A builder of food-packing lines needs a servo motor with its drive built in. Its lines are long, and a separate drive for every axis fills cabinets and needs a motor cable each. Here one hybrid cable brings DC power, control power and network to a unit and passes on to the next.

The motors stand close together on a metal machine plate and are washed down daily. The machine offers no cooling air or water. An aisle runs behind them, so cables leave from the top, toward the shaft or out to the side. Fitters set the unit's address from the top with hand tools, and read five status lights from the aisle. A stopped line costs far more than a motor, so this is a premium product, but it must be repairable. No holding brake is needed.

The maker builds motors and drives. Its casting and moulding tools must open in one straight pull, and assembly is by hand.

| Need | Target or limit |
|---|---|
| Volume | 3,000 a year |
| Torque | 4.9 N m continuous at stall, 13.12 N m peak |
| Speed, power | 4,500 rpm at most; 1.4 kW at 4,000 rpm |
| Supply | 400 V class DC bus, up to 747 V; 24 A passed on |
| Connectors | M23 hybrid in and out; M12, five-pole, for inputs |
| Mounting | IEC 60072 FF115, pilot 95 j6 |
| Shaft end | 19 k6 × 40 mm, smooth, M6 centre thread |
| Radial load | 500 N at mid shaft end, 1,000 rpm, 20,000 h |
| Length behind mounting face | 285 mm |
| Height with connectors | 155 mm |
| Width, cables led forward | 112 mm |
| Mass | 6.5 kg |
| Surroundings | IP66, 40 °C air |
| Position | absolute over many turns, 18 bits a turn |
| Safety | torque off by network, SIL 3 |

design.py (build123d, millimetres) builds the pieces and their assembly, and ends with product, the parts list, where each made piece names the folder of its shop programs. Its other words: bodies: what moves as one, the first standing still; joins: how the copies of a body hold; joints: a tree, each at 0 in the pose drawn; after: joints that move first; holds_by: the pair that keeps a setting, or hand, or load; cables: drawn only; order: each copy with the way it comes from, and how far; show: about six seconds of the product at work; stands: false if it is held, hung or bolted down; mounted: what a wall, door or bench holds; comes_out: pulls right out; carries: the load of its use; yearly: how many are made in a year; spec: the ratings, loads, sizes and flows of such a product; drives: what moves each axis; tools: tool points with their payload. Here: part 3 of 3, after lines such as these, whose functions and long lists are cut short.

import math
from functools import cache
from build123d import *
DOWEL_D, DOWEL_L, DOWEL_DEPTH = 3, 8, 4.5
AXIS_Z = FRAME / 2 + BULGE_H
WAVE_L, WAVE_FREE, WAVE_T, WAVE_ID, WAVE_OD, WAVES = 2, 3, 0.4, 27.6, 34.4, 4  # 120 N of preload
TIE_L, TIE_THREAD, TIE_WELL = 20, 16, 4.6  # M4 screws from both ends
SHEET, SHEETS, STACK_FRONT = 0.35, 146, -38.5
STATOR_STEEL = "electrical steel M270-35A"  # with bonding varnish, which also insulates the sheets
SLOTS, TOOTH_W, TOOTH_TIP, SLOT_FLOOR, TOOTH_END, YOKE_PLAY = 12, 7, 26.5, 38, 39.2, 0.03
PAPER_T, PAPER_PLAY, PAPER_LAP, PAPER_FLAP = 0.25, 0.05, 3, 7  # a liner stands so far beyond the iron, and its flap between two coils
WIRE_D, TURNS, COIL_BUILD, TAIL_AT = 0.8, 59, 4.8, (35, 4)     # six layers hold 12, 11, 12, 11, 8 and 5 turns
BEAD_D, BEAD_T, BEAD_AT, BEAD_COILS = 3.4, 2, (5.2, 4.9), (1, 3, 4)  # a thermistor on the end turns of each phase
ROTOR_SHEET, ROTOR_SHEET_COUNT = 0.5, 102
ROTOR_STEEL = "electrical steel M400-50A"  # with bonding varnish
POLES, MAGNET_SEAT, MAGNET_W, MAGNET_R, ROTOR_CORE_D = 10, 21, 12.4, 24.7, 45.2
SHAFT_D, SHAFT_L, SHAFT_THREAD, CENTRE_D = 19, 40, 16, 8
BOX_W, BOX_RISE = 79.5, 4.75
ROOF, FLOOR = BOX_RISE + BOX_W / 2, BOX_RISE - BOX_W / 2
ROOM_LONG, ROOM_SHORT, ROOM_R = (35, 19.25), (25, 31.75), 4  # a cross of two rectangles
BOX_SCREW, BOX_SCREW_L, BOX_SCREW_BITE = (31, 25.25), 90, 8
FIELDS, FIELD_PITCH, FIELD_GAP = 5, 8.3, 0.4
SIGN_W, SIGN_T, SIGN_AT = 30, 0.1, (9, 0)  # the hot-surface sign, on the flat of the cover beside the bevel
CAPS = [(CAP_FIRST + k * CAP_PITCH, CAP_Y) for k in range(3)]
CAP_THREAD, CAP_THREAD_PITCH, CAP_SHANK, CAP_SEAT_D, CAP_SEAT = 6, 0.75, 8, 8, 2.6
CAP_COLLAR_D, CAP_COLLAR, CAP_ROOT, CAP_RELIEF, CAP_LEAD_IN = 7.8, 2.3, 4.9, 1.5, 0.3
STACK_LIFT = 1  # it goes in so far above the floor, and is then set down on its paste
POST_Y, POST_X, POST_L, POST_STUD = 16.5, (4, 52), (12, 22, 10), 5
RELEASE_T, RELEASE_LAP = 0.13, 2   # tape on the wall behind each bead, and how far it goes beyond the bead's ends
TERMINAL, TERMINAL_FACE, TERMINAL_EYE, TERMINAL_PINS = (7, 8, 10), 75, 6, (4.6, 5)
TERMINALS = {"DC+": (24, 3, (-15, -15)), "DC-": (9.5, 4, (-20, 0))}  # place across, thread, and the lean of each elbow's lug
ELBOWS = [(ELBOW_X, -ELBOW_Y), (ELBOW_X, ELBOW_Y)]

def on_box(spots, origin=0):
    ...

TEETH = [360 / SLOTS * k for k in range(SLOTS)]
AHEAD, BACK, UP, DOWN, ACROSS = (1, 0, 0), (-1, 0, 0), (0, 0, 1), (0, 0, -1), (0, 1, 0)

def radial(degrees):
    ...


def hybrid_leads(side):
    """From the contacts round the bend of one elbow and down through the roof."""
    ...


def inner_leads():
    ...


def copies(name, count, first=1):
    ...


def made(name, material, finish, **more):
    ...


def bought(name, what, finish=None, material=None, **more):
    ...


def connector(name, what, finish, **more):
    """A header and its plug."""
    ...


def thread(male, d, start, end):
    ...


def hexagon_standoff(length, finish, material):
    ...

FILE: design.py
def put(names, way=None, travel=30, **more):
    return {"put": [names] if isinstance(names, str) else names, **({"from": list(way), "travel": travel} if way else {}), **more}


def group(name, *steps):
    return {"group": name, "steps": list(steps)}


def each(names, other, how):
    return [[name, other, how] for name in names]


BLACK, NICKEL = "#2e2e2e paint", "#8e8e8e paint"
RECEPTACLE = "M23 hybrid receptacle, angled and rotatable with its own friction brake, 850 V 28 A"
ENCODER = "absolute multi-turn encoder 36 mm, 18 bit, 115 C, with its own bearings and a spring stator coupling, 0.5 mm of axial travel"
STATOR_SHEETS, YOKE_SHEETS, ROTOR_SHEETS = copies("Stator lamination", SHEETS), copies("Yoke lamination", SHEETS), copies("Rotor lamination", ROTOR_SHEET_COUNT)
MAGNETS, COILS, INSULATORS, LINERS = copies("Magnet", 2 * POLES), copies("Coil", SLOTS), copies("Tooth insulator", 2 * SLOTS), copies("Slot liner", 2 * SLOTS)
ON_POWER = ["Fuse-1", *copies("Bus capacitor", 2), "Converter-1", "Plus terminal-1", "Minus terminal-1", "Motor header-1", "Gate header-1"]
ON_SUPPLY = [*copies("Control power header", 2), *copies("Data header", 2), "Input header-1", "Link header-1", "Network switch-1"]
ON_CONTROL, UNDER_CONTROL = [*copies("Processor", 2), *copies("Address switch", 3), "Lamp plug-1"], [*copies("Stacking socket", 2), "Sensor header-1"]
SWING = (-208, 28)  # a receptacle alone turns 325 degrees; here the post of the other elbow ends the swing at both ends

product = {
    "name": "Integrated servo motor and drive",
    "yearly": 3000,
    "pieces": {
        **made("Front flange", "aluminium A356", BLACK),
        **made("Stator housing", "aluminium 6063-T6", BLACK),
        **made("Transition", "aluminium A356", BLACK),
        **made("Electronics box", "aluminium 6063-T6", BLACK, threads=[
            {"male": False, "d": CAP_THREAD, "pitch": CAP_THREAD_PITCH, "from": [y, BOX_W / 2 - CAP_SEAT, x], "to": [y, ROOM_SHORT[1], x]} for x, y in on_box(CAPS)]),
        **made("Rear cover", "aluminium A380", BLACK),
        **made("Indicator lens", "PC", "#9a9a9a plastic"),
        **made("Switch cap", "brass C360", BLACK, threads=[{**thread(True, CAP_THREAD, -CAP_COLLAR - CAP_RELIEF, -CAP_SHANK), "pitch": CAP_THREAD_PITCH}]),
        **made("Shaft", "steel C45", "steel"),
        **made("Balance plate", "brass C360", "brass"),
        **made("Rotor lamination", ROTOR_STEEL, "steel"),
        **made("Stator lamination", STATOR_STEEL, "steel"),
        **made("Yoke lamination", STATOR_STEEL, "steel"),
        **made("Tooth insulator", "PBT-GF30 V0", "black plastic"),
        **made("Heat spreader", "aluminium 6063-T6", "aluminium"),
        **made("Insulating liner", "PC V0", "white plastic"),
        **made("Phase ring", "FR4", "green plastic"),
        **made("Power board", "FR4", "green plastic"),
        **made("Supply board", "FR4", "green plastic"),
        **made("Control board", "FR4", "green plastic"),
        **made("Indicator board", "FR4", "green plastic"),
        **bought("Coil", f"enamelled copper wire {WIRE_D}, class 180, {TURNS} turns, impregnated with epoxy", "copper", "copper", grams=39),
        **bought("Slot liner", f"aramid slot insulation {PAPER_T}, class 180, 8 kV, cut and creased", "#e6dcc0 plastic", "card", flexible=True),
        **bought("Thermistor", "PTC thermistor bead DIN 44082, 150 C, one of a triplet, with reinforced insulation for 4 kV", "black plastic", "bakelite"),
        **bought("Gap filler", "two-part silicone gap filler, 2 W/m K, dispensed", "#7fa3c9 rubber", "silicone"),
        **bought("Release tape", f"PTFE-coated glass cloth tape {RELEASE_T}, with silicone adhesive on its treated back, cut to length", "white plastic", "glass", grams=0.06),
        **bought("Warning sign", f"hot-surface sign ISO 7010 W017, {SIGN_W} mm, self-adhesive polycarbonate film", "#f4c400 plastic", "PC", grams=0.05),
        **bought("Magnet", "neodymium magnet N45SH, loaf segment 25 x 12.4 x 3.7", "nickel", "steel", grams=7.9),
        **bought("Magnet band", "glass banding tape with epoxy, 0.3", "#d8cfa0 plastic", "glass", grams=5),
        **bought("Front bearing outer", "BEARING 6005"), **bought("Front bearing inner", "BEARING 6005"),
        **bought("Rear bearing outer", "BEARING 6202"), **bought("Rear bearing inner", "BEARING 6202"),
        **bought("Bore circlip", "circlip DIN 472 47 x 1.75", "blackened steel", "spring steel", flexible=True),
        **bought("Front circlip", "circlip DIN 471 25 x 1.2", "blackened steel", "spring steel", flexible=True),
        **bought("Rear circlip", "circlip DIN 471 15 x 1", "blackened steel", "spring steel", flexible=True),
        **bought("Wave spring", f"wave spring washer {WAVE_OD} x {WAVE_ID} x {WAVE_T}, {WAVES} waves, free height {WAVE_FREE}, 120 N at {WAVE_L}", "blackened steel", "spring steel", flexible=True),
        **bought("Shaft seal", "radial shaft seal 25 x 40 x 7 NBR, with dust lip", "black rubber", "rubber NBR"),
        **bought("Flange O-ring", "ORING 81x1.5"), **bought("Transition O-ring", "ORING 83x1.5"),
        **bought("Elbow O-ring", "ORING 20x1.5"), **bought("Input O-ring", "ORING 12x1.5"), **bought("Cap O-ring", "ORING 6x1"),
        **bought("Box O-ring", "O-ring NBR, cord 1.5, 273 round", "black rubber", "rubber NBR"),
        **bought("Grommet", "cable grommet for a 9 mm hole, silicone", "black rubber", "silicone"),
        **bought("Sealing washer", "bonded sealing washer M4, 4.1 x 7 x 1, with its NBR lip", "stainless steel", "stainless steel 304"),
        **bought("Lock washer", "serrated lock washer DIN 6798 A, M4", "zinc steel", "spring steel"),
        **bought("Small lock washer", "serrated lock washer DIN 6798 A, M3", "zinc steel", "spring steel"),
        **bought("Encoder", ENCODER, "aluminium", "aluminium 6061-T6", grams=65), **bought("Encoder hub", ENCODER, "steel", "stainless steel 303", grams=13),
        **bought("Encoder spring", ENCODER, "stainless steel", "stainless spring steel 301", flexible=True),
        **bought("Elbow base", RECEPTACLE, NICKEL, "zinc"), **bought("Input elbow", RECEPTACLE, NICKEL, "zinc"), **bought("Output elbow", RECEPTACLE, NICKEL, "zinc"),
        **bought("Coupling sleeve", RECEPTACLE, NICKEL, "zinc"),
        **bought("Pin insert", RECEPTACLE, "black plastic", "PBT-GF30 V0", grams=12), **bought("Socket insert", RECEPTACLE, "black plastic", "PBT-GF30 V0", grams=15),
        **bought("Input socket", "M12 panel connector, square flange, A-coded, 5 pins, 60 V 4 A", NICKEL, "brass C360", grams=16),
        **bought("Power module", "intelligent power module 1200 V 25 A, three-phase bridge with gate drivers and shunt amplifiers, insulated copper base", "black plastic", "PBT-GF30 V0", grams=75),
        **bought("Converter", "isolated DC/DC converter TRI 1-1213, 12 V to 15 V, 1 W, reinforced", "black plastic", "PBT-GF30 V0", grams=4),
        **bought("Bus capacitor", "film capacitor 3 uF 900 V, 105 C", "blue plastic", "PP", grams=10),
        **bought("Fuse", "ceramic fuse 6.3 x 32 with leads, 16 A, 1000 V DC", "white plastic", "glass", grams=3),
        **bought("Processor", "microcontroller STM32F407VGT7, LQFP 100, 3.3 V 0.3 W, 105 C", "black plastic", "bakelite", grams=0.7),
        **bought("Network switch", "industrial Ethernet switch with two transceivers, QFN 64, 3.3 V, 105 C", "black plastic", "bakelite", grams=0.2),
        **bought("Address switch", "rotary code switch, 10 positions, 7 x 7", "white plastic", "PA6-GF30", grams=0.4),
        **{name + " terminal": {"bought": f"solder terminal block, M{d} thread at the side, 50 A", "finish": "tin", "material": "brass C360", "threads": [
            {**thread(False, d, 0, 0), "from": [0, 0, TERMINAL_EYE], "to": [-TERMINAL[0], 0, TERMINAL_EYE]}]} for name, (_, d, _) in zip(("Plus", "Minus"), TERMINALS.values())},
        **connector("Motor", "keyed plug and side header, 3 poles, 7.62 pitch, 1000 V 16 A", "green plastic"),
        **connector("Control power", "keyed plug and side header, 2 poles, 3.0 pitch, 250 V 8 A", "black plastic"),
        **connector("Data", "keyed plug and side header JST GH, 5 poles", "white plastic"),
        **connector("Input", "keyed plug and side header JST GH, 5 poles", "white plastic"),
        **connector("Sensor", "keyed plug and side header JST GH, 4 poles", "white plastic"),
        **bought("Lamp plug", "keyed plug and side header JST GH, 6 poles", "white plastic", "PA6 V0"),
        **bought("Gate header", "stacking pin header 2 x 10, 2.0 pitch, 33.6 board to board", "black plastic", "PA6 V0"),
        **bought("Link header", "stacking pin header 2 x 10, 2.0 pitch, 10 board to board", "black plastic", "PA6 V0"),
        **bought("Stacking socket", "pin socket 2 x 10, 2.0 pitch", "black plastic", "PA6 V0"),
        **bought("Earth lug", "ring terminal M4, flag type, 2.5 mm2", "tin", "copper"),
        **bought("Ring lug", "ring terminal M4, sleeved, 2.5 mm2", "tin", "copper"), **bought("Plus lug", "ring terminal M3, sleeved, 2.5 mm2", "tin", "copper"),
        **{name: hexagon_standoff(length, "brass", "brass C360") for name, length in zip(("Base standoff", "Long standoff", "Short standoff"), POST_L)},
        "Nylon standoff": hexagon_standoff(POST_L[0], "white plastic", "PA6-GF30 V0"), **bought("Nylon screw", "ISO4762 M3x6", "white plastic", "PA6-GF30 V0"),
        **bought("Dowel", f"ISO2338 {DOWEL_D}x{DOWEL_L}"),
        # All screws but those on lugs go in with threadlocker, which is not listed as a join
        **bought("Frame screw", f"ISO4762 M4x{TIE_L}", BLACK, "stainless steel 304"), **bought("Box screw", f"ISO4762 M4x{BOX_SCREW_L}"),
        **bought("Cover screw", "ISO4762 M2.5x10", BLACK, "stainless steel 304"), **bought("Hub screw", "ISO4762 M4x30"),
        **bought("Encoder screw", "ISO4762 M3x6"), **bought("Board screw", "ISO4762 M3x6"), **bought("Module screw", "ISO4762 M3x10"),
        **bought("Earth screw", "ISO4762 M4x10"), **bought("Bond screw", "ISO4762 M4x6"), **bought("Plus screw", "ISO4762 M3x8"), **bought("Minus screw", "ISO4762 M4x8"),
        **bought("Lamp screw", "ISO7380 M2.5x5"), **bought("Floor screw", "ISO7380 M4x10", "stainless steel"),
        **bought("Elbow screw", "ISO7380 M3x8", "stainless steel"), **bought("Input screw", "ISO7380 M2.5x8", "stainless steel"),
    },
    "bodies": {
        "frame": [],
        "rotor": ["Shaft-1", *copies("Balance plate", 2), *ROTOR_SHEETS, *MAGNETS, "Magnet band-1", "Front bearing inner-1", "Rear bearing inner-1",
                  "Front circlip-1", "Rear circlip-1", "Encoder hub-1", "Hub screw-1"],
        "input elbow": ["Input elbow-1", "Pin insert-1"],
        "output elbow": ["Output elbow-1", "Coupling sleeve-1", "Socket insert-1"],
        **{f"cap {k}": [f"Switch cap-{k}", f"Cap O-ring-{k}"] for k in range(1, len(CAPS) + 1)},
    },
    "joins": [
        *[[a, b, "glue"] for stack in (STATOR_SHEETS, YOKE_SHEETS, ROTOR_SHEETS) for a, b in zip(stack, stack[1:])],  # their varnish, baked under pressure
        *each(YOKE_SHEETS, "Stator housing-1", "glue"),  # epoxy, cured at 150 C, so that the housing shrinks onto it
        *[[a, b, "glue"] for a, b in zip(STATOR_SHEETS, YOKE_SHEETS)],  # the impregnating resin fills the notches
        *[[name, STATOR_SHEETS[-(k >= SLOTS)], "glue"] for k, name in enumerate(INSULATORS)],  # by the same resin, as are liners and beads
        *[[COILS[k % SLOTS], name, "tie"] for k, name in enumerate(INSULATORS)],
        *[[name, COILS[k % SLOTS], "glue"] for k, name in enumerate(LINERS)], *[[name, COILS[k], "glue"] for name, k in zip(copies("Thermistor", 3), BEAD_COILS)],
        *each(COILS, "Phase ring-1", "solder"),  # it lies on the insulators' posts, held by the 24 tails
        *each([*copies("Balance plate", 2), "Front bearing inner-1", "Rear bearing inner-1"], "Shaft-1", "press"),
        [ROTOR_SHEETS[0], "Balance plate-1", "glue"], [ROTOR_SHEETS[-1], "Balance plate-2", "glue"],
        *each(ROTOR_SHEETS, "Shaft-1", "glue"),  # retaining compound fills the play of bore and key
        *[[name, ROTOR_SHEETS[(1 + 2 * (k // POLES)) * ROTOR_SHEET_COUNT // 4 - 1], "glue"] for k, name in enumerate(MAGNETS)],  # each is glued to all the sheets under it
        *each(MAGNETS, "Magnet band-1", "glue"),
        ["Shaft seal-1", "Front flange-1", "press"],
        *each(copies("Dowel", 2), "Stator housing-1", "press"), *each(copies("Dowel", 4, 3), "Electronics box-1", "press"), ["Dowel-7", "Heat spreader-1", "press"],
        *each(copies("Indicator lens", FIELDS), "Rear cover-1", "glue"),
        ["Warning sign-1", "Rear cover-1", "glue"], *each(copies("Release tape", 2), "Electronics box-1", "glue"),  # by their own adhesive
        *each([*ON_POWER, "Power module-1"], "Power board-1", "solder"), *each(ON_SUPPLY, "Supply board-1", "solder"),
        *each(ON_CONTROL + UNDER_CONTROL, "Control board-1", "solder"), ["Lamp plug-2", "Indicator board-1", "solder"],
        *each(copies("Insulating liner", 2), "Heat spreader-1", "glue"), *each(copies("Gap filler", 2), "Supply board-1", "glue"),
    ],

    "joints": [
        {"name": "shaft", "type": "hinge", "on": "frame", "moves": "rotor", "at": [0, 0, AXIS_Z], "axis": [1, 0, 0]},
        {"name": "input swivel", "type": "hinge", "on": "frame", "moves": "input elbow", "at": [*ELBOWS[0], AXIS_Z + ROOF], "axis": [0, 0, 1],
         "range": list(SWING), "after": {"output swivel": -90}, "holds_by": ["Elbow base-1", "Input elbow-1"]},
        {"name": "output swivel", "type": "hinge", "on": "frame", "moves": "output elbow", "at": [*ELBOWS[1], AXIS_Z + ROOF], "axis": [0, 0, -1],
         "range": list(SWING), "after": {"input swivel": -90}, "holds_by": ["Elbow base-2", "Output elbow-1"]},
        *[{"name": f"cap {k}", "type": "screw", "on": "frame", "moves": f"cap {k}", "at": [*at, AXIS_Z + ROOF], "axis": [0, 0, 1], "pitch": CAP_THREAD_PITCH,
           "range": [0, 360 * math.ceil(CAP_SHANK / CAP_THREAD_PITCH)], "comes_out": True, "holds_by": [f"Cap O-ring-{k}", "Electronics box-1"]} for k, at in enumerate(CAPS, 1)],
    ],
    "drives": [{"joint": "shaft", "by": ["Coil-1", "Magnet-1"], "rated": 4.9, "peak": 13.12, "speed": 4500 * 6, "brake": False}],
    "cables": [*hybrid_leads(0), *hybrid_leads(1), *inner_leads()],
    "order": [
        *[group(name, put(sheets[0]), *[put(sheet, BACK, 5) for sheet in sheets[1:]]) for name, sheets in (("star", STATOR_SHEETS), ("yoke", YOKE_SHEETS))],
        # A mandrel as thick as a tooth holds the two insulators while the coil is wound and its liners are folded round it.
        *[group(f"coil {k}", put(INSULATORS[k::SLOTS]), put(COILS[k], in_place="wound"), put(LINERS[k::SLOTS], in_place="wound")) for k in range(SLOTS)],
        group("stator", put("@star"), *[put(f"@coil {k}", radial(a), 20) for k, a in enumerate(TEETH)], put("@yoke", AHEAD, 65),
              *[put(name, radial(TEETH[k]), 10) for name, k in zip(copies("Thermistor", 3), BEAD_COILS)], put("Phase ring-1", BACK, 10)),
        group("housing", put("Stator housing-1"), put("Dowel-1", AHEAD, 10), put("Dowel-2", BACK, 10), put("@stator", BACK, 85)),
        group("rotor", put("Shaft-1"), put("Balance plate-1", BACK, 95), *[put(name, BACK, 85 - ROTOR_SHEET * k) for k, name in enumerate(ROTOR_SHEETS)],
              put("Balance plate-2", BACK, 35), *[put(name, radial(360 / POLES * k), 10) for k, name in enumerate(MAGNETS)],
              put("Magnet band-1", in_place="wound"), put(["Rear bearing outer-1", "Rear bearing inner-1"], BACK, 20), put("Rear circlip-1", BACK, 10)),
        group("transition", put("Transition-1"), put("Transition O-ring-1", AHEAD, 10), put("Grommet-1", AHEAD, 20), put("Wave spring-1", AHEAD, 20)),
        group("power", put("Power board-1"), put(ON_POWER, UP, 10), put("Power module-1", DOWN, 10)),
        group("supply", put("Supply board-1"), put(ON_SUPPLY, UP, 10)),
        group("control", put("Control board-1"), put(ON_CONTROL, UP, 10), put(UNDER_CONTROL, DOWN, 10)),
        group("stack", put("Heat spreader-1"), put("Dowel-7", DOWN, 10), put([*copies("Insulating liner", 2), "Ring lug-3"], UP, 10), put("Lock washer-2", UP, 10),
              put(["Bond screw-1", "Nylon standoff-1", *copies("Base standoff", 4)], UP, 20), put("@power", UP, 20),
              put(["Nylon screw-1", *copies("Module screw", 2), *copies("Long standoff", 4)], UP, 40),
              put("@supply", UP), put(copies("Short standoff", 4), UP, 20), put("@control", UP, 10), put(copies("Board screw", 4), UP, 10)),
        *[group(f"cap {k}", put(f"Switch cap-{k}"), put(f"Cap O-ring-{k}", DOWN, 10)) for k in range(1, len(CAPS) + 1)],
        # Each receptacle comes in one piece, its leads crimped on, and its elbow is swung aside to reach the four screws
        group("input elbow", put("Input elbow-1"), put("Pin insert-1", AHEAD)),
        group("output elbow", put("Output elbow-1"), put("Socket insert-1", AHEAD), put("Coupling sleeve-1", AHEAD)),
        # The connectors go on first: their lugs and plugs pass the ways in the roof one by one, and hang out of the front end.
        # The stack then rides in above its paste until its pin meets the end of the groove, and is set down.
        group("box", put("Electronics box-1"), put([*copies("Dowel", 2, 3), "Box O-ring-1"], AHEAD, 10), put([*copies("Dowel", 2, 5), "Box O-ring-2"], BACK, 10),
              *[put(f"Release tape-{k}", path=[[0, inward, 0], [-60, 0, 0]]) for k, inward in ((1, -3), (2, 3))],
              put([*copies("Elbow O-ring", 2), "Input O-ring-1"], UP, 10),
              put([*copies("Elbow base", 2), "Input socket-1"], UP, 15), put([*copies("Elbow screw", 8), *copies("Input screw", 4)], UP, 20),
              put("@input elbow", UP, 15), put("@output elbow", UP, 15),
              put("@stack", path=[[0, 0, STACK_LIFT], [-110, 0, 0]]), put(copies("Sealing washer", 4), DOWN, 10), put(copies("Floor screw", 4), DOWN, 20),
              put(copies("Gap filler", 2), in_place="poured"), put("Input plug-1", BACK, 15), put([*copies("Control power plug", 2), *copies("Data plug", 2)], AHEAD),
              put(["Plus lug-1", "Ring lug-1", "Earth lug-1"], AHEAD), put(["Plus lug-2", "Ring lug-2", "Earth lug-2"], AHEAD), put("Ring lug-4", AHEAD),
              put(["Small lock washer-1", "Lock washer-1", "Lock washer-3"], AHEAD), put(["Plus screw-1", "Minus screw-1", "Earth screw-1"], AHEAD),
              # The motor's leads pass the grommet with their contacts crimped on. These click into the two plugs afterwards,
              # which are pushed home at the mouth of the box when it is offered up to the motor.
              put(["Motor plug-1", "Sensor plug-1"], AHEAD)),
        group("lamps", put("Indicator board-1"), put("Lamp plug-2", AHEAD, 10)),
        group("cover", put("Rear cover-1"), put([*copies("Indicator lens", FIELDS), "Warning sign-1"], BACK, 10), put("@lamps", AHEAD, 10), put(copies("Lamp screw", 2), AHEAD, 10)),
        put("Front flange-1"), put("Flange O-ring-1", BACK, 20), put(["Front bearing outer-1", "Front bearing inner-1"], BACK, 25), put("Bore circlip-1", BACK, 10),
        put("@rotor", BACK, 75), put("Front circlip-1", AHEAD, 55), put("@housing", BACK, 115), put(copies("Frame screw", 4), AHEAD, 30),
        put("@transition", BACK, 25), put(copies("Frame screw", 4, 5), BACK, 60),
        put(["Encoder-1", "Encoder spring-1", "Encoder hub-1"], BACK, 45), put([*copies("Encoder screw", 2), "Hub screw-1"], BACK, 55),
        put("@box", BACK, 20), put(copies("Box screw", 4), BACK, 105), put("@cover", BACK, 15), put(copies("Cover screw", 4), BACK, 20),
        put("Shaft seal-1", AHEAD, 50), *[put(f"@cap {k}", UP, 15) for k in range(1, len(CAPS) + 1)],
    ],
    "show": [{"light": True, "seconds": 0.5}, {"move": {"input swivel": -90, "output swivel": -90}, "seconds": 1},
             {"move": {"shaft": 1080}, "seconds": 2, "steady": True}, {"move": {"shaft": 0}, "seconds": 1.5},
             {"move": {"input swivel": 0, "output swivel": 0}, "seconds": 1}],
    "tools": [{"on": "Shaft-1", "at": [SHAFT_L / 2, 0, AXIS_Z], "payload_kg": 50}],
    "carries": [{"on": ["Shaft-1"], "newtons": 500}],
    "stands": False, "mounted": ["Front flange-1"],
    "spec": {"grams": 5850, "volts": 747, "watts": 1400, "ip": 66, "size": [295.6, None, None],
             "mates": [["Front flange-1", "PCD 115"], ["Shaft-1", "M6"]],
             "loads": [{"joint": "shaft", "newton_metres": 13.12}]},
}
